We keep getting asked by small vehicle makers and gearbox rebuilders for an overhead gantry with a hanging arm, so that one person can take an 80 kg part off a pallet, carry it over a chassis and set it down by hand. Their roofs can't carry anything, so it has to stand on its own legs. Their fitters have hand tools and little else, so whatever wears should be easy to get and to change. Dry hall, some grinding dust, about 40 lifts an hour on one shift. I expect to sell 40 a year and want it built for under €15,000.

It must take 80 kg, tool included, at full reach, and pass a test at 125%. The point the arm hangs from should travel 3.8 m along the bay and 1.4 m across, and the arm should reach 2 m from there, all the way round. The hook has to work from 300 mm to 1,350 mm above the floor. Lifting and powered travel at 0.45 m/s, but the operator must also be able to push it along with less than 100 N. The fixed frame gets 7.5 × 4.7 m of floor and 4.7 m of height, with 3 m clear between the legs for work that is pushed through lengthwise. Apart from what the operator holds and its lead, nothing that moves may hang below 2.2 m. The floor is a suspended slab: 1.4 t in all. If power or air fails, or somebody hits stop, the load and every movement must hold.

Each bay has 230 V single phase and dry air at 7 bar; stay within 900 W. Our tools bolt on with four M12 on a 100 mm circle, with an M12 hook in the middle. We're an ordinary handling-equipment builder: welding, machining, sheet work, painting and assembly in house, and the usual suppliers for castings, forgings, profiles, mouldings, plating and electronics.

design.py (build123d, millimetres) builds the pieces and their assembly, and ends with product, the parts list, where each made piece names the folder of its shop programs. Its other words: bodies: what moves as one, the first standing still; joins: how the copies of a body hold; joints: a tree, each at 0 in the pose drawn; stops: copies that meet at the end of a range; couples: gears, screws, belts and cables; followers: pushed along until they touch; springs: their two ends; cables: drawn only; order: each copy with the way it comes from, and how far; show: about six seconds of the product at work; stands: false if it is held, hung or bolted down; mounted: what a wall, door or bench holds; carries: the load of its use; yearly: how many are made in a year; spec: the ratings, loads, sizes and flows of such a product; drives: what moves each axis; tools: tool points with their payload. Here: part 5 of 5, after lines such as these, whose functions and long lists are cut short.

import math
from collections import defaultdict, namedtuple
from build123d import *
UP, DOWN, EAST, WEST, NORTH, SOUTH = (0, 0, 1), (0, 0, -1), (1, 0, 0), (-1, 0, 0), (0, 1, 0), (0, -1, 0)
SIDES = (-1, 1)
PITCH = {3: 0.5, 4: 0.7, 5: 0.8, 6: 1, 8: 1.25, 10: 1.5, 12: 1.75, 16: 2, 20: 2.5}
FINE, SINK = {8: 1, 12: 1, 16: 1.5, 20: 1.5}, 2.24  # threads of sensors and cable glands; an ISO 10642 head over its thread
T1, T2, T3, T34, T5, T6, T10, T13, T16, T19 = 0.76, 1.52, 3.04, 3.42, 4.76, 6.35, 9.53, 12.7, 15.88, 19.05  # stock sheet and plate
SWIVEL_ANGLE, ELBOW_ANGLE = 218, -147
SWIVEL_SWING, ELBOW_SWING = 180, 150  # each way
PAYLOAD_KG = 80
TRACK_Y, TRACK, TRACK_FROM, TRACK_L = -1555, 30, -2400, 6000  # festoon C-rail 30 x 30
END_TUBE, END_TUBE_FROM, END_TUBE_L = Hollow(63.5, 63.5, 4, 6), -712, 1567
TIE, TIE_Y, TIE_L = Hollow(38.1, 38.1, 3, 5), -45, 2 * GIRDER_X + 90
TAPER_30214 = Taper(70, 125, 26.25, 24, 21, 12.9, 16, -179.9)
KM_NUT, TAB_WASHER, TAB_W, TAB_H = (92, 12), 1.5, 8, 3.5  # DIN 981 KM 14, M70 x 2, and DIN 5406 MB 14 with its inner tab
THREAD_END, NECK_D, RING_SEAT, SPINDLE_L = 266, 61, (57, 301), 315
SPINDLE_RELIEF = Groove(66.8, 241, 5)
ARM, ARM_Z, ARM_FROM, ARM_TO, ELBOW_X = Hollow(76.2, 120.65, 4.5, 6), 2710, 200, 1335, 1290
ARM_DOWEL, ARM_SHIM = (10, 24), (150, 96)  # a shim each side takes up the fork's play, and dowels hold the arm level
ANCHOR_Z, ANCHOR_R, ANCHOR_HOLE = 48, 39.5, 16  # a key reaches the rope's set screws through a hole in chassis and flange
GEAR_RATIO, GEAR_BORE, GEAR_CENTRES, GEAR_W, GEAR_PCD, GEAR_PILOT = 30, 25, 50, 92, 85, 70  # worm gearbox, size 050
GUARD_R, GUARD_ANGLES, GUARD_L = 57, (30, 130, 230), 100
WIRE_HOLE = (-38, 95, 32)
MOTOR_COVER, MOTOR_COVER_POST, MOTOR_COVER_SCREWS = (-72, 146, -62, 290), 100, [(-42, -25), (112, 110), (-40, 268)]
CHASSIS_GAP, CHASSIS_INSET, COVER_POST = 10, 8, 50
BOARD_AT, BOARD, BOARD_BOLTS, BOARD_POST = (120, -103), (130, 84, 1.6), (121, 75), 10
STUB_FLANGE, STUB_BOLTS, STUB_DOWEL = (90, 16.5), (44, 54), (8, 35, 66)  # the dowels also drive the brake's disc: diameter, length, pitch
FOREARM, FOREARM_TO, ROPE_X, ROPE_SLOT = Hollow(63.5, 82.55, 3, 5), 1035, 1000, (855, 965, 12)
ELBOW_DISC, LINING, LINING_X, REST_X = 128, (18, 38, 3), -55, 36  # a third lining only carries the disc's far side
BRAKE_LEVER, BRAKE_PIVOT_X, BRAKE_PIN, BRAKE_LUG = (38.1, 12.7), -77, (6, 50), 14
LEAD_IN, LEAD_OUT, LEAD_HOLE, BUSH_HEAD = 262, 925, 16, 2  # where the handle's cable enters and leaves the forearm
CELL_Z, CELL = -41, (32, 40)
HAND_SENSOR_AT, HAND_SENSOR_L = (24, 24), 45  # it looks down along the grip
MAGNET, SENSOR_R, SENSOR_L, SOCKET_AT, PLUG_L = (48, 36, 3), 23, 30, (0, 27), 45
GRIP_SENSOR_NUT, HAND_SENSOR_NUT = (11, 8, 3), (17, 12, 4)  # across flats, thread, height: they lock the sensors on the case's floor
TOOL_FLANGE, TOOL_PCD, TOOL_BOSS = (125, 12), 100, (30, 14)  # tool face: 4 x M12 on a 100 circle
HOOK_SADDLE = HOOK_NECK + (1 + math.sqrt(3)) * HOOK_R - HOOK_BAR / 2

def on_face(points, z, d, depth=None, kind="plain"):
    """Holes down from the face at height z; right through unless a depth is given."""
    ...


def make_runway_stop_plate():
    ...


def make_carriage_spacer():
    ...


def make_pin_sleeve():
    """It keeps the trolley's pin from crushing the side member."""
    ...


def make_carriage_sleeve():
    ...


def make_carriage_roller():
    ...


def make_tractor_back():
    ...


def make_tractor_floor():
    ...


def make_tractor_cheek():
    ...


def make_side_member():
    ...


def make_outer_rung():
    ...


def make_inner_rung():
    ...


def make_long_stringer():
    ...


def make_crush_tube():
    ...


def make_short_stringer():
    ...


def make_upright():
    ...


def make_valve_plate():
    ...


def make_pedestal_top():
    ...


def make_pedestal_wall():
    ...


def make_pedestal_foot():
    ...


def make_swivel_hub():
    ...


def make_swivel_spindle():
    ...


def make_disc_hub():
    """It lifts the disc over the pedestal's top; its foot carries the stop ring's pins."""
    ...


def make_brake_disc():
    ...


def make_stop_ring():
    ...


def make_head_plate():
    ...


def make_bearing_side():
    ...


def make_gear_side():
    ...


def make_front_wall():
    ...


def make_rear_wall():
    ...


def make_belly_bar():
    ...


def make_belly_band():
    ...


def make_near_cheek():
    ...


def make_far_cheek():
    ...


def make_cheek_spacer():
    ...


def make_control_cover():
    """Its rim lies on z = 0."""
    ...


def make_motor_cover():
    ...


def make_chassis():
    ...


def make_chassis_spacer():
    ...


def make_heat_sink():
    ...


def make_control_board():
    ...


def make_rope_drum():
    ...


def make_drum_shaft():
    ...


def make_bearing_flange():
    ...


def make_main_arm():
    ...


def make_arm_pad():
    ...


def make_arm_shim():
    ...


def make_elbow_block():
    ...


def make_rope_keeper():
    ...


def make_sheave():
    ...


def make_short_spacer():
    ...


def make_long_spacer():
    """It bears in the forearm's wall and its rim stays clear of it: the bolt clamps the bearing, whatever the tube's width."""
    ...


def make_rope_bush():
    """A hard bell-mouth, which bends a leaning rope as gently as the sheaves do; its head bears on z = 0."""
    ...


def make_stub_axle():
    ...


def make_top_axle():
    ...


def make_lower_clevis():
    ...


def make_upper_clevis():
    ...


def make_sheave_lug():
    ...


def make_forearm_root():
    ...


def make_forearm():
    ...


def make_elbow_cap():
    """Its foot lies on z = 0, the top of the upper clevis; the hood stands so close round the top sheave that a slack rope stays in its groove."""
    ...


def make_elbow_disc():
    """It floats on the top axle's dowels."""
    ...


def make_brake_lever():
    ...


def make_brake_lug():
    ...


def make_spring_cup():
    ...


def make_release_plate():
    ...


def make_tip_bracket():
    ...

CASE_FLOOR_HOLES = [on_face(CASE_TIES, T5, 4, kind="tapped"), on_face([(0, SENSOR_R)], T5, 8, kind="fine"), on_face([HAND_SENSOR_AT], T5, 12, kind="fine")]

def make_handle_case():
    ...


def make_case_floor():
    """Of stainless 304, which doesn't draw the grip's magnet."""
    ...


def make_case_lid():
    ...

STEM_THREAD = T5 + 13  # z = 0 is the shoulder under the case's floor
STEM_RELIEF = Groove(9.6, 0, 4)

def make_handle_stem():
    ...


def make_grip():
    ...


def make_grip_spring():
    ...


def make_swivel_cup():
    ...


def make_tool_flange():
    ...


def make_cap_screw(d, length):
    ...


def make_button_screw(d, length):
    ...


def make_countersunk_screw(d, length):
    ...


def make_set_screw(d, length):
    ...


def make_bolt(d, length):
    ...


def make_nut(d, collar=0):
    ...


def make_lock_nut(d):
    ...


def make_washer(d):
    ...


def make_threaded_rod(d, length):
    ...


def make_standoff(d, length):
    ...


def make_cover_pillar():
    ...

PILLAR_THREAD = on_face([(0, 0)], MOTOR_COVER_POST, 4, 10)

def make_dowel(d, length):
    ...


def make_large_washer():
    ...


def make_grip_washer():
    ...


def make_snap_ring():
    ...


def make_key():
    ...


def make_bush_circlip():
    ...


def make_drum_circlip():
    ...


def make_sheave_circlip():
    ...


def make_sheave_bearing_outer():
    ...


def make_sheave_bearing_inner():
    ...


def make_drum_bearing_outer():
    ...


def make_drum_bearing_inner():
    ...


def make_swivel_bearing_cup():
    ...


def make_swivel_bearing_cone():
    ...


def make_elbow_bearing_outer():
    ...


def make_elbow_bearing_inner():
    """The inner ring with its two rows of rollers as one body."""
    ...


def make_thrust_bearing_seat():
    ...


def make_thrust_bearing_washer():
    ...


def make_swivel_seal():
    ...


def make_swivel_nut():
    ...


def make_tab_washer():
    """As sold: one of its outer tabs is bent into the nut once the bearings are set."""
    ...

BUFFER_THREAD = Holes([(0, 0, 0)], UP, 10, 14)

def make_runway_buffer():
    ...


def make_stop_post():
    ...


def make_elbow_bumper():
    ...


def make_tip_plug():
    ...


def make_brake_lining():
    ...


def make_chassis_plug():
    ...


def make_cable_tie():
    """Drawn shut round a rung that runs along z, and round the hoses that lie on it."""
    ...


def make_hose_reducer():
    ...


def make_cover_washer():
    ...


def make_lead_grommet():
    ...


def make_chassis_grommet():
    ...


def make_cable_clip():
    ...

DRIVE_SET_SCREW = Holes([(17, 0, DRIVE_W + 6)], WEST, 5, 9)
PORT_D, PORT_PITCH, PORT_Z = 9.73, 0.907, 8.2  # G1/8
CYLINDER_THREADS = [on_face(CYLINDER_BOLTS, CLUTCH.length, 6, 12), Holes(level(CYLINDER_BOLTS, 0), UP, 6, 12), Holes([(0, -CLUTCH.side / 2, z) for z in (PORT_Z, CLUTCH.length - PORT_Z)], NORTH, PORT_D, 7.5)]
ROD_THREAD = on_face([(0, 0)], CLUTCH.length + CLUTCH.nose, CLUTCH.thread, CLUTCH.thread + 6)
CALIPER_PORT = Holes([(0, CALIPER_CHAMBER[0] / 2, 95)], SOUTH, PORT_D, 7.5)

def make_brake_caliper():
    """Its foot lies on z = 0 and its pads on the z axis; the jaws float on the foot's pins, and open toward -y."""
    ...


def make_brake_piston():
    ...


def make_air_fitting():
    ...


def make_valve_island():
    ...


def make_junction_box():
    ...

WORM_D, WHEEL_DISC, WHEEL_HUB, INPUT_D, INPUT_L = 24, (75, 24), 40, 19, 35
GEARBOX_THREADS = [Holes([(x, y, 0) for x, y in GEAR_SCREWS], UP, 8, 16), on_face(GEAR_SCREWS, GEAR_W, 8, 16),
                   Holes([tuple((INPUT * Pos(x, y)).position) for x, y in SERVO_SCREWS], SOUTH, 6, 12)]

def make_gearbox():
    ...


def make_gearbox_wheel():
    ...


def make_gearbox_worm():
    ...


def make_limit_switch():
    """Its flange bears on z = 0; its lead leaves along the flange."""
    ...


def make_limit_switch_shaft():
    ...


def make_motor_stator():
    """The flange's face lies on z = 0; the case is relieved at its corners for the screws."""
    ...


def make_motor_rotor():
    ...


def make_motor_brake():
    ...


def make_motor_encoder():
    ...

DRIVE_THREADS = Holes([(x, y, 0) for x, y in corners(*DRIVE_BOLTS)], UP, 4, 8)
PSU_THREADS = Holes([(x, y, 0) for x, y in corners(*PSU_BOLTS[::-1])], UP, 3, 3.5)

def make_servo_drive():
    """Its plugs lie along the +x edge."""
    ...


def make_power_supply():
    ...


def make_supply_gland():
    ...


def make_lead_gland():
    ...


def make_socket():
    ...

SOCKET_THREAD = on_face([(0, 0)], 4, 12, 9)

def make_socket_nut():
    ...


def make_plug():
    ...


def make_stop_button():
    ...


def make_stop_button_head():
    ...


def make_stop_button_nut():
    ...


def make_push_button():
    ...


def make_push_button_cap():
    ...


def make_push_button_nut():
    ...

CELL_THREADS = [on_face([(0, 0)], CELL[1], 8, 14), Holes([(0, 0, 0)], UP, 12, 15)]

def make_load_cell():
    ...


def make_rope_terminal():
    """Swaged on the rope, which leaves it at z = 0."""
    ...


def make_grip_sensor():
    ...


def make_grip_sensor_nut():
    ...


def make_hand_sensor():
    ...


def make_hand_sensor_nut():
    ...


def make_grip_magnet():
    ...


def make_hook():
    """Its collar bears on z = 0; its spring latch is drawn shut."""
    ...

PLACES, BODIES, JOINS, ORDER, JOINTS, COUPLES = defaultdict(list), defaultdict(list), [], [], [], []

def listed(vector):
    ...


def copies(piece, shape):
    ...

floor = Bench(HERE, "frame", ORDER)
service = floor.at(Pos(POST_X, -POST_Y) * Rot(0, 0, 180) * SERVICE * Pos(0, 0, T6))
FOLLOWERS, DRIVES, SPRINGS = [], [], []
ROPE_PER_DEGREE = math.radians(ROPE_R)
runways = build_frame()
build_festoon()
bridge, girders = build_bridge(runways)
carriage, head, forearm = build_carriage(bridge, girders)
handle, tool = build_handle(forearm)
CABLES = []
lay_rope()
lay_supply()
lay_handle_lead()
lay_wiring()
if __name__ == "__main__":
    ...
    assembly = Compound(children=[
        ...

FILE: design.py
        *copies("Runway stop plate", make_runway_stop_plate()),  # Runway stop plate
        *copies("Runway buffer", make_runway_buffer()),  # Runway buffer
        *copies("Threaded rod M12x160", make_threaded_rod(12, 160)),  # Threaded rod M12x160
        *copies("Side member", make_side_member()),  # Side member
        *copies("Inner rung", make_inner_rung()),  # Inner rung
        *copies("Outer rung", make_outer_rung()),  # Outer rung
        *copies("Long stringer", make_long_stringer()),  # Long stringer
        *copies("Short stringer", make_short_stringer()),  # Short stringer
        *copies("Crush tube", make_crush_tube()),  # Crush tube
        *copies("Valve plate", make_valve_plate()),  # Valve plate
        *copies("Pin sleeve", make_pin_sleeve()),  # Pin sleeve
        *copies("Upright", make_upright()),  # Upright
        *copies("Carriage tractor back", make_tractor_back()),  # Carriage tractor back
        *copies("Carriage tractor floor", make_tractor_floor()),  # Carriage tractor floor
        *copies("Carriage tractor cheek", make_tractor_cheek()),  # Carriage tractor cheek
        *copies("Carriage sleeve", make_carriage_sleeve()),  # Carriage sleeve
        *copies("Carriage roller", make_carriage_roller()),  # Carriage roller
        *copies("Bolt M10x55", make_bolt(10, 55)),  # Bolt M10x55
        *copies("Valve island", make_valve_island()),  # Valve island
        *copies("Cable tie", make_cable_tie()),  # Cable tie
        *copies("Hose reducer", make_hose_reducer()),  # Hose reducer
        *copies("Junction box", make_junction_box()),  # Junction box
        *copies("Pedestal top", make_pedestal_top()),  # Pedestal top
        *copies("Pedestal wall", make_pedestal_wall()),  # Pedestal wall
        *copies("Pedestal foot", make_pedestal_foot()),  # Pedestal foot
        *copies("Swivel hub", make_swivel_hub()),  # Swivel hub
        *copies("Swivel bearing cup", make_swivel_bearing_cup()),  # Swivel bearing cup
        *copies("Swivel bearing cone", make_swivel_bearing_cone()),  # Swivel bearing cone
        *copies("Cap screw M12x35", make_cap_screw(12, 35)),  # Cap screw M12x35
        *copies("Swivel seal", make_swivel_seal()),  # Swivel seal
        *copies("Stop post", make_stop_post()),  # Stop post
        *copies("Head plate", make_head_plate()),  # Head plate
        *copies("Gear side", make_gear_side()),  # Gear side
        *copies("Front wall", make_front_wall()),  # Front wall
        *copies("Rear wall", make_rear_wall()),  # Rear wall
        *copies("Belly bar", make_belly_bar()),  # Belly bar
        *copies("Bearing side", make_bearing_side()),  # Bearing side
        *copies("Swivel spindle", make_swivel_spindle()),  # Swivel spindle
        *copies("Cap screw M10x25", make_cap_screw(10, 25)),  # Cap screw M10x25
        *copies("Main arm", make_main_arm()),  # Main arm
        *copies("Arm pad", make_arm_pad()),  # Arm pad
        *copies("Elbow block", make_elbow_block()),  # Elbow block
        *copies("Elbow bearing outer", make_elbow_bearing_outer()),  # Elbow bearing outer
        *copies("Elbow bearing inner", make_elbow_bearing_inner()),  # Elbow bearing inner
        *copies("Brake lug", make_brake_lug()),  # Brake lug
        *copies("Elbow bumper", make_elbow_bumper()),  # Elbow bumper
        *copies("Sheave", make_sheave()),  # Sheave
        *copies("Sheave bearing inner", make_sheave_bearing_inner()),  # Sheave bearing inner
        *copies("Sheave bearing outer", make_sheave_bearing_outer()),  # Sheave bearing outer
        *copies("Sheave circlip", make_sheave_circlip()),  # Sheave circlip
        *copies("Short spacer", make_short_spacer()),  # Short spacer
        *copies("Cap screw M10x55", make_cap_screw(10, 55)),  # Cap screw M10x55
        *copies("Rope keeper", make_rope_keeper()),  # Rope keeper
        *copies("Button screw M4x8", make_button_screw(4, 8)),  # Button screw M4x8
        *copies("Cable clip", make_cable_clip()),  # Cable clip
        *copies("Button screw M4x6", make_button_screw(4, 6)),  # Button screw M4x6
        *copies("Bolt M12x20", make_bolt(12, 20)),  # Bolt M12x20
        *copies("Arm shim", make_arm_shim()),  # Arm shim
        *copies("Arm dowel", make_dowel(*ARM_DOWEL)),  # Arm dowel
        *copies("Cheek spacer", make_cheek_spacer()),  # Cheek spacer
        *copies("Near cheek", make_near_cheek()),  # Near cheek
        *copies("Button screw M6x20", make_button_screw(6, 20)),  # Button screw M6x20
        *copies("Far cheek", make_far_cheek()),  # Far cheek
        *copies("Supply gland", make_supply_gland()),  # Supply gland
        *copies("Lead gland", make_lead_gland()),  # Lead gland
        *copies("Gearbox", make_gearbox()),  # Gearbox
        *copies("Gearbox wheel", make_gearbox_wheel()),  # Gearbox wheel
        *copies("Gearbox worm", make_gearbox_worm()),  # Gearbox worm
        *copies("Motor stator", make_motor_stator()),  # Motor stator
        *copies("Motor rotor", make_motor_rotor()),  # Motor rotor
        *copies("Motor brake", make_motor_brake()),  # Motor brake
        *copies("Motor encoder", make_motor_encoder()),  # Motor encoder
        *copies("Cap screw M6x16", make_cap_screw(6, 16)),  # Cap screw M6x16
        *copies("Cap screw M8x20", make_cap_screw(8, 20)),  # Cap screw M8x20
        *copies("Drum shaft", make_drum_shaft()),  # Drum shaft
        *copies("Key", make_key()),  # Key
        *copies("Rope drum", make_rope_drum()),  # Rope drum
        *copies("Drum circlip", make_drum_circlip()),  # Drum circlip
        *copies("Set screw M5x6", make_set_screw(5, 6)),  # Set screw M5x6
        *copies("Bearing flange", make_bearing_flange()),  # Bearing flange
        *copies("Guard pin", make_dowel(8, GUARD_L)),  # Guard pin
        *copies("Limit switch", make_limit_switch()),  # Limit switch
        *copies("Limit switch shaft", make_limit_switch_shaft()),  # Limit switch shaft
        *copies("Button screw M8x12", make_button_screw(8, 12)),  # Button screw M8x12
        *copies("Drum bearing inner", make_drum_bearing_inner()),  # Drum bearing inner
        *copies("Drum bearing outer", make_drum_bearing_outer()),  # Drum bearing outer
        *copies("Button screw M6x12", make_button_screw(6, 12)),  # Button screw M6x12
        *copies("Cover pillar", make_cover_pillar()),  # Cover pillar
        *copies("Motor cover", make_motor_cover()),  # Motor cover
        *copies("Cover washer", make_cover_washer()),  # Cover washer
        *copies("Button screw M4x10", make_button_screw(4, 10)),  # Button screw M4x10
        *copies("Chassis", make_chassis()),  # Chassis
        *copies("Chassis grommet", make_chassis_grommet()),  # Chassis grommet
        *copies("Chassis plug", make_chassis_plug()),  # Chassis plug
        *copies("Heat sink", make_heat_sink()),  # Heat sink
        *copies("Cap screw M4x16", make_cap_screw(4, 16)),  # Cap screw M4x16
        *copies("Lock nut M4", make_lock_nut(4)),  # Lock nut M4
        *copies("Button screw M4x12", make_button_screw(4, 12)),  # Button screw M4x12
        *copies("Servo drive", make_servo_drive()),  # Servo drive
        *copies("Power supply", make_power_supply()),  # Power supply
        *copies("Standoff M3x10", make_standoff(3, 10)),  # Standoff M3x10
        *copies("Standoff M4x50", make_standoff(4, 50)),  # Standoff M4x50
        *copies("Button screw M3x6", make_button_screw(3, 6)),  # Button screw M3x6
        *copies("Control board", make_control_board()),  # Control board
        *copies("Chassis spacer", make_chassis_spacer()),  # Chassis spacer
        *copies("Cap screw M4x20", make_cap_screw(4, 20)),  # Cap screw M4x20
        *copies("Control cover", make_control_cover()),  # Control cover
        *copies("Belly band", make_belly_band()),  # Belly band
        *copies("Button screw M5x12", make_button_screw(5, 12)),  # Button screw M5x12
        *copies("Release plate", make_release_plate()),  # Release plate
        *copies("Countersunk screw M6x16", make_countersunk_screw(6, 16)),  # Countersunk screw M6x16
        *copies("Spring cup", make_spring_cup()),  # Spring cup
        *copies("Elbow disc", make_elbow_disc()),  # Elbow disc
        *copies("Brake lever", make_brake_lever()),  # Brake lever
        *copies("Brake pin", make_dowel(*BRAKE_PIN)),  # Brake pin
        *copies("Large washer", make_large_washer()),  # Large washer
        *copies("Forearm root", make_forearm_root()),  # Forearm root
        *copies("Forearm", make_forearm()),  # Forearm
        *copies("Tip bracket", make_tip_bracket()),  # Tip bracket
        *copies("Long spacer", make_long_spacer()),  # Long spacer
        *copies("Bolt M10x80", make_bolt(10, 80)),  # Bolt M10x80
        *copies("Tip plug", make_tip_plug()),  # Tip plug
        *copies("Rope bush", make_rope_bush()),  # Rope bush
        *copies("Bush circlip", make_bush_circlip()),  # Bush circlip
        *copies("Lead grommet", make_lead_grommet()),  # Lead grommet
        *copies("Socket", make_socket()),  # Socket
        *copies("Socket nut", make_socket_nut()),  # Socket nut
        *copies("Plug", make_plug()),  # Plug
        *copies("Lower clevis", make_lower_clevis()),  # Lower clevis
        *copies("Stub axle", make_stub_axle()),  # Stub axle
        *copies("Countersunk screw M10x35", make_countersunk_screw(10, 35)),  # Countersunk screw M10x35
        *copies("Upper clevis", make_upper_clevis()),  # Upper clevis
        *copies("Sheave lug", make_sheave_lug()),  # Sheave lug
        *copies("Top axle", make_top_axle()),  # Top axle
        *copies("Axle dowel", make_dowel(*STUB_DOWEL[:2])),  # Axle dowel
        *copies("Countersunk screw M8x30", make_countersunk_screw(8, 30)),  # Countersunk screw M8x30
        *copies("Bolt M10x45", make_bolt(10, 45)),  # Bolt M10x45
        *copies("Elbow cap", make_elbow_cap()),  # Elbow cap
        *copies("Cap screw M4x12", make_cap_screw(4, 12)),  # Cap screw M4x12
        *copies("Tab washer", make_tab_washer()),  # Tab washer
        *copies("Swivel nut", make_swivel_nut()),  # Swivel nut
        *copies("Stop ring", make_stop_ring()),  # Stop ring
        *copies("Disc hub", make_disc_hub()),  # Disc hub
        *copies("Cap screw M12x90", make_cap_screw(12, 90)),  # Cap screw M12x90
        *copies("Brake disc", make_brake_disc()),  # Brake disc
        *copies("Cap screw M12x30", make_cap_screw(12, 30)),  # Cap screw M12x30
        *copies("Cap screw M12x25", make_cap_screw(12, 25)),  # Cap screw M12x25
        *copies("Brake caliper", make_brake_caliper()),  # Brake caliper
        *copies("Brake piston", make_brake_piston()),  # Brake piston
        *copies("Brake lining", make_brake_lining()),  # Brake lining
        *copies("Air fitting", make_air_fitting()),  # Air fitting
        *copies("Washer M16", make_washer(16)),  # Washer M16
        *copies("Washer M20", make_washer(20)),  # Washer M20
        *copies("Bolt M16x100", make_bolt(16, 100)),  # Bolt M16x100
        *copies("Carriage spacer", make_carriage_spacer()),  # Carriage spacer
        *copies("Bolt M20x140", make_bolt(20, 140)),  # Bolt M20x140
        *copies("Handle stem", make_handle_stem()),  # Handle stem
        *copies("Swivel cup", make_swivel_cup()),  # Swivel cup
        *copies("Thrust bearing seat", make_thrust_bearing_seat()),  # Thrust bearing seat
        *copies("Thrust bearing washer", make_thrust_bearing_washer()),  # Thrust bearing washer
        *copies("Tool flange", make_tool_flange()),  # Tool flange
        *copies("Hook", make_hook()),  # Hook
        *copies("Grip", make_grip()),  # Grip
        *copies("Grip magnet", make_grip_magnet()),  # Grip magnet
        *copies("Grip spring", make_grip_spring()),  # Grip spring
        *copies("Grip washer", make_grip_washer()),  # Grip washer
        *copies("Snap ring", make_snap_ring()),  # Snap ring
        *copies("Case floor", make_case_floor()),  # Case floor
        *copies("Load cell", make_load_cell()),  # Load cell
        *copies("Grip sensor", make_grip_sensor()),  # Grip sensor
        *copies("Grip sensor nut", make_grip_sensor_nut()),  # Grip sensor nut
        *copies("Hand sensor", make_hand_sensor()),  # Hand sensor
        *copies("Hand sensor nut", make_hand_sensor_nut()),  # Hand sensor nut
        *copies("Rope terminal", make_rope_terminal()),  # Rope terminal
        *copies("Handle case", make_handle_case()),  # Handle case
        *copies("Stop button", make_stop_button()),  # Stop button
        *copies("Stop button head", make_stop_button_head()),  # Stop button head
        *copies("Stop button nut", make_stop_button_nut()),  # Stop button nut
        *copies("Push button", make_push_button()),  # Push button
        *copies("Push button cap", make_push_button_cap()),  # Push button cap
        *copies("Push button nut", make_push_button_nut()),  # Push button nut
        *copies("Case lid", make_case_lid()),  # Case lid
        *copies("Threaded rod M4x115", make_threaded_rod(4, 115)),  # Threaded rod M4x115
        *copies("Nut M4", make_nut(4)),  # Nut M4
    ])


# ================================================================ the product
STEEL, C45, ALUMINIUM, ACETAL = "mild steel S235", "steel C45", "aluminium 6061-T6", "acetal (POM)"
YELLOW, GREY, BLUE, ZINC, BLACKENED = "#e9bd17 paint", "#c8cbca paint", "#2c5a8c paint", "zinc steel", "blackened steel"
MADE = {  # material and finish: pieces
    (ALUMINIUM, "aluminium"): ["Far runway", "Near runway", "Runway end", "Splice plate", "Cross beam", "Girder", "Cross tie", "Track arm", "Heat sink", "Bearing flange", "Handle case", "Chassis spacer"],
    ("aluminium 5052-H32", "aluminium"): ["Chassis"],
    (STEEL, GREY): ["Base plate", "Lower post", "Step plate", "Upper post", "Post cap", "Knee brace", "Knee pad", "Left brace", "Right brace", "Outrigger", "Service plate",
                    "End tube", "Girder seat", "Hanger lug", "Hose eye", "Roller strap", "Bridge tractor back", "Bridge tractor floor", "Bridge tractor cheek"],
    (STEEL, BLUE): ["Trolley plate"],
    (STEEL, YELLOW): ["Side member", "Inner rung", "Outer rung", "Long stringer", "Short stringer", "Upright", "Pin sleeve", "Valve plate", "Carriage tractor back", "Carriage tractor floor", "Carriage tractor cheek",
                      "Pedestal top", "Pedestal wall", "Pedestal foot", "Head plate", "Gear side", "Bearing side", "Front wall", "Rear wall", "Belly bar", "Near cheek", "Far cheek",
                      "Main arm", "Arm pad", "Elbow block", "Brake lug", "Brake lever", "Release plate", "Sheave lug", "Forearm root", "Forearm", "Tip bracket"],
    ("structural steel S355", YELLOW): ["Lower clevis", "Upper clevis"],
    (STEEL, "black paint"): ["Belly band"],
    (STEEL, ZINC): ["Runway stop plate", "Girder stop plate", "Stop tab", "Stop tube", "Bridge spacer", "Carriage spacer", "Bridge sleeve", "Carriage sleeve", "Tie sleeve", "Crush tube",
                    "Lever floor", "Lever cheek", "Stop ring", "Cheek spacer",
                    "Short spacer", "Long spacer", "Rope keeper", "Arm shim", "Spring cup", "Case lid"],
    ("stainless steel 304", "stainless steel"): ["Brake disc", "Elbow disc", "Case floor", "Grip spring"],
    ("spring steel", "blackened spring steel"): ["Brake spring"],
    (C45, BLACKENED): ["Wheel axle", "Swivel hub", "Swivel spindle", "Disc hub", "Rope drum", "Drum shaft", "Stub axle", "Top axle", "Rope bush", "Handle stem", "Swivel cup", "Tool flange"],
    (ACETAL, "black plastic"): ["Wheel", "Bridge roller", "Carriage roller", "Sheave", "Grip"],
    ("ABS V0", "#161616 plastic"): ["Control cover", "Motor cover"],
    ("PA12", "#161616 plastic"): ["Elbow cap"],
    ("FR4", "green plastic"): ["Control board"],
}
# Bolts that go right through have lock nuts; screws and studs in tapped holes go in with thread locker.
STANDARDS = {"Bolt": "ISO4017", "Cap screw": "ISO4762", "Button screw": "ISO7380", "Countersunk screw": "ISO10642", "Set screw": "ISO4026", "Threaded rod": "ROD", "Nut": "ISO4032", "Lock nut": "ISO10511", "Washer": "ISO7089"}


def threads(*patterns, male=False, pitch=None):
    return [{"male": male, "d": h.d, "pitch": pitch or (FINE if h.kind == "fine" else PITCH).get(h.d, PORT_PITCH), "from": listed(p), "to": listed(Vector(p) + Vector(h.along) * h.depth)} for h in patterns for p in h.points]


def axial(d, z0, z1, male=True, pitch=None):
    return threads(on_face([(0, 0)], z1, d, z1 - z0), male=male, pitch=pitch)


def bought(name, material, finish, grams, screwed=(), **more):
    return {"bought": name, "material": material, "finish": finish, "grams": grams, **({"threads": screwed} if screwed else {}), **more}


GEARBOX = f"worm gearbox size 050, {GEAR_RATIO}:1, 64 N m at 3000 rpm in, hollow shaft {GEAR_BORE}, input {INPUT_D}"
SERVO = "AC servo motor 230 V 750 W, 2.39 N m, 3000 rpm, 80 flange, with 24 V 12 W spring brake and multi-turn absolute encoder"
AIR_MOTOR, DRIVE_WHEEL = "reversible vane air motor with planetary gearbox and air-released spring brake, 200 W at 6 bar, 10 N m at 120 rpm", "drive wheel 80 x 30, polyurethane 92 Shore A on an aluminium hub, bore 14 with keyway"
CLUTCH_CYLINDER, CALIPER = "compact air cylinder, double-acting, bore 32, stroke 25, rod tapped M8", "spring brake cylinder in a floating caliper for a 12.7 disc, 3200 N, released by air at 5 bar"
LIMIT_SWITCH = "geared limit switch 10:1 with four adjustable cams, opening contacts 24 V 2 A, on a flange for four M8"
SWIVEL_BEARING, ELBOW_BEARING, THRUST_BEARING = "taper roller bearing 30214, 70 x 125 x 26.25", "spherical roller bearing 22205, 25 x 52 x 18, greased", "axial ball bearing 51101, bore 12, outside 26, height 9"
STOP_BUTTON, PUSH_BUTTON = "emergency stop switch for a 16 mm hole, mushroom 30, two opening contacts 24 V 1 A", "momentary push button switch for a 12 mm hole, 24 V 2 A"
SOCKET, ISOLATOR = "panel socket M12, A-coded, 17 poles, 30 V 1.5 A", "enclosed isolator switch 230 V 16 A, 2-pole, with 10 A fuse and earth terminal"
BEARING_STEEL, GROUND = "bearing steel 100Cr6", "ground steel"
BOUGHT = {
    **{f"{kind} bearing {part}": {"bought": f"BEARING {size}"} for kind, size in (("Wheel", 6201), ("Sheave", 6200), ("Drum", 6204)) for part in ("inner", "outer")},
    "Swivel bearing cup": bought(SWIVEL_BEARING, BEARING_STEEL, GROUND, 412),
    "Swivel bearing cone": bought(SWIVEL_BEARING, BEARING_STEEL, GROUND, 838),
    "Elbow bearing outer": bought(ELBOW_BEARING, BEARING_STEEL, GROUND, 70),
    "Elbow bearing inner": bought(ELBOW_BEARING, BEARING_STEEL, GROUND, 110),
    "Thrust bearing seat": bought(THRUST_BEARING, BEARING_STEEL, GROUND, 13.6),
    "Thrust bearing washer": bought(THRUST_BEARING, BEARING_STEEL, GROUND, 8.4),
    "Swivel seal": bought("rotary shaft seal 80 x 100 x 10, type A, nbr", "rubber", "black rubber", 62),
    "Swivel nut": bought("slotted lock nut DIN 981 KM 14, M70 x 2", "steel", BLACKENED, 240, axial(TAPER_30214.bore, 0, KM_NUT[1], False, 2)),
    "Tab washer": bought("tab washer DIN 5406 MB 14", "steel", "bright steel", 33),
    **{name: {"bought": f"ISO2338 {size[0]}x{size[1]}"} for name, size in (("Guard pin", (8, GUARD_L)), ("Arm dowel", ARM_DOWEL), ("Axle dowel", STUB_DOWEL), ("Brake pin", BRAKE_PIN))},
    "Large washer": bought("large washer ISO 7093 M8, 8.4 x 24 x 2", "steel", ZINC, 6.2),
    "Grip washer": bought("shim ring 18 x 25 x 1, steel, DIN 988", "steel", "bright steel", 1.8),
    "Snap ring": bought("round wire snap ring DIN 7993 A18, on a shaft 18, wire 1.6", "spring steel", "bright steel", 0.83, flexible=True),
    "Bush circlip": bought("shaft circlip DIN 471 16 x 1, groove 15.2 x 1.1", "spring steel", "blackened spring steel", 0.7, flexible=True),
    "Key": bought("parallel key DIN6885 A 8 x 7 x 40, steel C45", C45, "bright steel", 16.8),
    "Axle circlip": bought("shaft circlip DIN 471 12 x 1, groove 11.5 x 1.1", "spring steel", "blackened spring steel", 0.5, flexible=True),
    "Drum circlip": bought("shaft circlip DIN 471 25 x 1.2, groove 23.9 x 1.3", "spring steel", "blackened spring steel", 1.9, flexible=True),
    "Sheave circlip": bought("bore circlip DIN 472 30 x 1.2, groove 31.4 x 1.3", "spring steel", "blackened spring steel", 2, flexible=True),
    **{f"Standoff M{d}x{length}": bought(f"brass hexagon spacer, {length} long, tapped M{d} right through", "brass", "brass", grams, axial(d, 0, length, False))
       for d, length, grams in ((3, BOARD_POST, 1.8), (4, COVER_POST, 14))},
    "Cover pillar": bought(f"brass hexagon spacer M4, {MOTOR_COVER_POST} long, male and female", "brass", "brass", 35, axial(4, -6, 0) + threads(PILLAR_THREAD)),
    "Runway buffer": bought("rubber bump stop 75 x 50 on a steel plate, tapped M10", "rubber", "black rubber", 340, threads(BUFFER_THREAD)),
    "Girder buffer": bought("rubber bump stop 50 x 30 on a steel plate, tapped M10", "rubber", "black rubber", 105, threads(BUFFER_THREAD)),
    "Stop post": bought("polyurethane stop post 40 x 30 on a steel core, stud M16", "polyurethane", "black plastic", 120, axial(16, -18, 0)),
    "Elbow bumper": bought("polyurethane bump stop 15 x 10, stud M4", "polyurethane", "black plastic", 4, axial(4, -ARM.wall, 0)),
    **{f"{name} plug": bought(f"ribbed plug for box tube {tube.h} x {tube.w}", "LDPE", f"{colour} plastic", grams)
       for name, tube, colour, grams in (("Tip", FOREARM, "#e9bd17", 28), ("End", END_TUBE, "light grey", 21), ("Tie", TIE, "light grey", 8))},
    "Chassis plug": bought(f"rubber blind grommet for a {ANCHOR_HOLE} hole in a {T3} wall", "rubber", "black rubber", 1.4),
    "Cable tie": bought("black nylon tie for hoses, 4.8 wide, 300 long, 220 N", "PA6", "black plastic", 2.06),
    "Hose reducer": bought("push-in reducer from 12 mm to 9.5 mm air hose, 10 bar", "PBT-GF30", "black plastic", 16),
    "Brake lining": bought("moulded friction lining, {} x {} x {}".format(*LINING), "bakelite", "#5a3a22 plastic", 3.6),
    **{f"{name} grommet": bought(f"rubber grommet for a {hole} hole in a {wall} wall", "rubber", "black rubber", grams)
       for name, hole, wall, grams in (("Lead", LEAD_HOLE, FOREARM.wall, 1.1), ("Side", WIRE_HOLE[2], T6, 3.2), ("Chassis", WIRE_HOLE[2], T3, 2.4))},
    "Cover washer": bought("rubber washer 9 x 4.2 x 1", "rubber", "black rubber", 0.06),
    "Tooth washer": bought("serrated lock washer DIN 6798 A 4.3", "spring steel", ZINC, 0.14),
    "Earth lug": bought("crimp ring lug M4 for the earth wire, tinned", "copper", "tin", 0.9),
    "Cable clip": bought("rubber-lined steel cable clip for a 10 mm bundle, screw M4", ZINC, ZINC, 6.5),
    "Festoon track": bought(f"festoon C-rail 30 x 30 x 2, {TRACK_L} long, galvanised", "galvanised steel DX51D", ZINC, 9400),
    "Cable carrier": bought("festoon cable carrier for C-rail 30, four rollers, clamp for round hose and cable", ZINC, ZINC, 260),
    "End clamp": bought("festoon end clamp for C-rail 30", ZINC, ZINC, 230),
    "Air motor": bought(AIR_MOTOR, "aluminium", "#24262a paint", 1250),
    "Air motor shaft": bought(AIR_MOTOR, "steel", "bright steel", 130),
    "Drive wheel hub": bought(DRIVE_WHEEL, "aluminium", "aluminium", 230, threads(DRIVE_SET_SCREW)),
    "Drive wheel tyre": bought(DRIVE_WHEEL, "polyurethane", "#3a3a38 plastic", 80),
    "Clutch cylinder": bought(CLUTCH_CYLINDER, "aluminium", "aluminium", 290, threads(*CYLINDER_THREADS)),
    "Clutch rod": bought(CLUTCH_CYLINDER, "stainless steel", "stainless steel", 50, threads(ROD_THREAD)),
    "Brake caliper": bought(CALIPER, "aluminium", "#24262a paint", 3200, threads(CALIPER_PORT)),
    "Brake piston": bought(CALIPER, "steel", "bright steel", 200),
    "Air fitting": bought("round push-in air fitting G1/8 for 6 mm tube", "brass", "nickel", 9, axial(PORT_D, -6, 0)),
    "Shuttle valve": bought("shuttle valve G1/8 with two push-in tees for 8 mm tube, 10 bar", "aluminium", "nickel", 110, axial(PORT_D, -6, 0)),
    "Valve island": bought("valve island G1/4 with exhaust throttles and silencers: two 5/3 valves, exhausted in the middle, and two 3/2, exhausted at rest; coils 24 V 2 W", "aluminium", "aluminium", 950),
    "Junction box": bought("junction box 110 x 80 x 50, IP65, with 12 terminals and cable glands", "PC", "light grey plastic", 260),
    "Isolator": bought(ISOLATOR, "PC", "light grey plastic", 380),
    "Isolator knob": bought(ISOLATOR, "PA6", "red plastic", 25),
    "Air service unit": bought("air service unit G1/2: shut-off valve, 40 um filter, regulator to 10 bar and gauge, on a wall bracket", "aluminium", "aluminium", 850),
    "Gearbox": bought(GEARBOX, "aluminium", "#8d939a paint", 2200, threads(*GEARBOX_THREADS)),
    "Gearbox wheel": bought(GEARBOX, "phosphor bronze", "bronze", 900),
    "Gearbox worm": bought(GEARBOX, "steel", GROUND, 400),
    "Limit switch": bought(LIMIT_SWITCH, "PA6-GF30", "black plastic", 180),
    "Limit switch shaft": bought(LIMIT_SWITCH, "stainless steel", "stainless steel", 16),
    "Motor stator": bought(SERVO, "steel", "black paint", 1900),
    "Motor rotor": bought(SERVO, "steel", "bright steel", 750),
    "Motor brake": bought(SERVO, "steel", "black paint", 650),
    "Motor encoder": bought(SERVO, "PA6", "black plastic", 120),
    "Servo drive": bought("servo drive 230 V 750 W, 5 A rated, 15 A peak, cold plate, with braking resistor, safe torque off, brake contact, enable and limit inputs and RS-485", "aluminium", "dark grey paint", 1000, threads(DRIVE_THREADS)),
    "Power supply": bought("enclosed power supply 24 V 50 W, 2.2 A, 99 x 82 x 30", "aluminium", "aluminium", 230, threads(PSU_THREADS)),
    "Supply gland": bought("nylon cable gland with strain relief, M20 x 1.5, for a tapped wall", "PA6", "black plastic", 13, axial(20, -8, 0, pitch=FINE[20])),

    "Lead gland": bought("nylon cable gland with strain relief, M16 x 1.5, for a tapped wall", "PA6", "black plastic", 8, axial(16, -8, 0, pitch=FINE[16])),
    "Socket": bought(SOCKET, "brass", "nickel", 22, axial(16, -15, 0, pitch=1.5) + threads(SOCKET_THREAD, pitch=1)),
    "Socket nut": bought(SOCKET, "brass", "nickel", 2.8, axial(16, -3, 0, False, 1.5)),
    "Plug": bought("moulded cable plug M12 A, 17 pins, on the spiral cable", "TPU", "black plastic", 18, axial(12, -8, 0, pitch=1)),
    "Stop button": bought(STOP_BUTTON, "PA6", "black plastic", 10, axial(16, -9.5, -0.5, pitch=1)),
    "Stop button head": bought(STOP_BUTTON, "PA6", "red plastic", 6),
    "Stop button nut": bought(STOP_BUTTON, "PA6", "grey plastic", 1.5, axial(16, -4, 0, False, 1)),
    "Push button": bought(PUSH_BUTTON, "stainless steel 304", "stainless steel", 5, axial(12, -12, 0, pitch=0.75)),
    "Push button cap": bought(PUSH_BUTTON, "stainless steel 304", "stainless steel", 0.8),
    "Push button nut": bought(PUSH_BUTTON, "brass", "nickel", 1.1, axial(12, -3, 0, False, 0.75)),
    "Load cell": bought("in-line load cell 200 kg with amplifier, 24 V, 0.5 to 4.5 V, tapped M8 and M12", "stainless steel", "stainless steel", 190, threads(*CELL_THREADS)),
    "Rope terminal": bought("swage stud terminal M8 for 3.2 mm wire rope", "stainless steel", "stainless steel", 19, axial(8, CELL_Z - 12, CELL_Z)),
    "Grip sensor": bought("Hall distance sensor, M8 x 1 barrel, 24 V, 0.5 to 4.5 V", "brass", "nickel", 9, axial(8, 0, SENSOR_L, pitch=FINE[8])),
    "Hand sensor": bought("diffuse photoelectric sensor, M12 x 1 barrel, 24 V, PNP, range 100", "brass", "nickel", 18, axial(12, 0, HAND_SENSOR_L, pitch=FINE[12])),
    **{f"{name} sensor nut": bought(f"thin nut M{d} x {FINE[d]:g}, {across} across flats", "brass", "nickel", grams, axial(d, -height, 0, False, FINE[d]))
       for name, (across, d, height), grams in (("Grip", GRIP_SENSOR_NUT, 1.4), ("Hand", HAND_SENSOR_NUT, 4.7))},
    "Grip magnet": bought("ring magnet {} x {} x {}, magnetised along, neodymium".format(*MAGNET), "neodymium", "nickel", 18),
    "Hook": bought("forged shank hook M12 with safety latch and locking patch, 250 kg", "steel", "red paint", 200, axial(12, 0, 14)),
}
PIECES = {name: {"folder": name.lower().replace(" ", "_"), "material": material, "finish": finish} for (material, finish), names in MADE.items() for name in names}
for name in (name for name in PIECES if " tractor " in name):
    PIECES[name]["folder"] = PIECES[name]["folder"].split("_", 1)[1]
PIECES["Swivel spindle"]["threads"] = axial(TAPER_30214.bore, SPINDLE_RELIEF.z + SPINDLE_RELIEF.width, THREAD_END, pitch=2)
PIECES["Handle stem"]["threads"] = axial(12, STEM_RELIEF.width, STEM_THREAD)
PIECES["Case floor"]["threads"] = threads(*CASE_FLOOR_HOLES)
PIECES |= BOUGHT | {name: {"bought": f"{STANDARDS[kind]} {size}"} for name in PLACES for kind, _, size in [name.rpartition(" ")] if kind in STANDARDS}

product = {
    "name": "Overhead rail-mounted load-assist arm, 80 kg",
    "yearly": 40,
    "pieces": PIECES,
    "bodies": dict(BODIES),
    "joins": JOINS,
    "joints": JOINTS,
    "stops": [{"joint": "elbow", "at": s * ELBOW_SWING - ELBOW_ANGLE, "between": ["Forearm root-1", f"Elbow bumper-{k}"]} for k, s in enumerate(SIDES, 1)],
    "couples": COUPLES,
    "followers": FOLLOWERS,
    "springs": SPRINGS,
    "drives": DRIVES,
    "tools": [{"on": "Hook-1", "at": tool.point(0, 0, -HOOK_SADDLE), "payload_kg": PAYLOAD_KG}],
    # Supply rails
    #   230 V AC, 10 A: isolator and fuse on the near right post, festoon and girder cable (3 x 1.5), junction box, supply gland; it feeds the
    #     servo drive (5 A, 15 A peak to the motor) and the power supply. Its earth has a screw of its own on the post, the bridge, the carriage and
    #     the chassis, and a strap goes on from the head to the arm. The isolator is the emergency off at the floor: without power every brake closes.
    #   24 V, 2.2 A: power supply to J1 of the control board, fuse F1 2 A; 1.5 A at most is drawn.
    #   24 V safe: behind the force-guided stop relays K1 and K2; it feeds the motor brake and the valve coils.
    #   5 V, 50 mA: U1 on the board, for the controller U2 and the RS-485 driver U3.
    #   Air, 7 bar, of which 6 reach a running motor: service unit on the same post, blue festoon hose, yellow coiled hose, valve island.
    # Loads and signals
    #   Hoist motor 750 W: servo drive, orange cable. Its encoder: servo drive, green cable.
    #   Its brake 0.5 A, J4, black lead: in series with the stop relays, the drive's own brake contact (J2) and Q1, so that any of them drops it;
    #     a Zener clamp lets its current die within 20 ms.
    #   Servo drive, J2: commands by RS-485, two safe-torque-off inputs from K1 and K2, enable from the hand sensor, both working limits.
    #   Geared limit switch, J7: its working cams stop the drive at each end of the lift; its final cams, 50 beyond, open the stop circuit.
    #   Six valve coils, 83 mA each: Q2 to Q7, J5, back through the supply cable's control cores, junction box, valve island.
    #   Air motors: a 5/3 valve and two black hoses each. One 3/2 valve lifts both drive wheels for pushing by hand, one lets both arm brakes go.
    #   Load cell, grip sensor, hand sensor, four travel buttons, the brakes' and the reset button: inputs of U2, J3, arm lead, tip socket, spiral cable.
    #     Load cell and grip sensor read 0 V if a core breaks, which is out of their range; the load cell also stops the hoist on a slack rope.
    #   Stop button: its two contacts hold K1 and K2 by the same lead. Pressed, it takes the hoist's torque off and vents all valves, so that springs
    #     brake every axis. The relays pull in again only by the reset button, through K3, and only if neither has welded.
    "cables": CABLES,
    "order": ORDER,
    "show": [{"move": {"drum": 800 / ROPE_PER_DEGREE}, "seconds": 1.5},
             {"move": {"drum": 0, "elbow": 170, "swivel": 60}, "seconds": 2},
             {"move": {"bridge": 900, "carriage": -300, "tool swivel": 90}, "seconds": 2},
             {"move": {"drum": 800 / ROPE_PER_DEGREE}, "seconds": 1.5}],
    "carries": [{"on": ["Hook-1"], "newtons": PAYLOAD_KG * 9.81}],
    "spec": {"grams": 1_230_000,  # an estimate: carriage and arm 215 kg, bridge 115 kg, runways and support frame 900 kg
             "volts": 230, "watts": 900,
             "mates": [["Tool flange-1", f"PCD {TOOL_PCD}"]],
             "loads": [{"on": "Hook-1", "newtons": round(1.25 * PAYLOAD_KG * 9.81), "way": list(DOWN)}]},
    "stands": False,
    "mounted": [f"Base plate-{k}" for k in range(1, 5)],
}
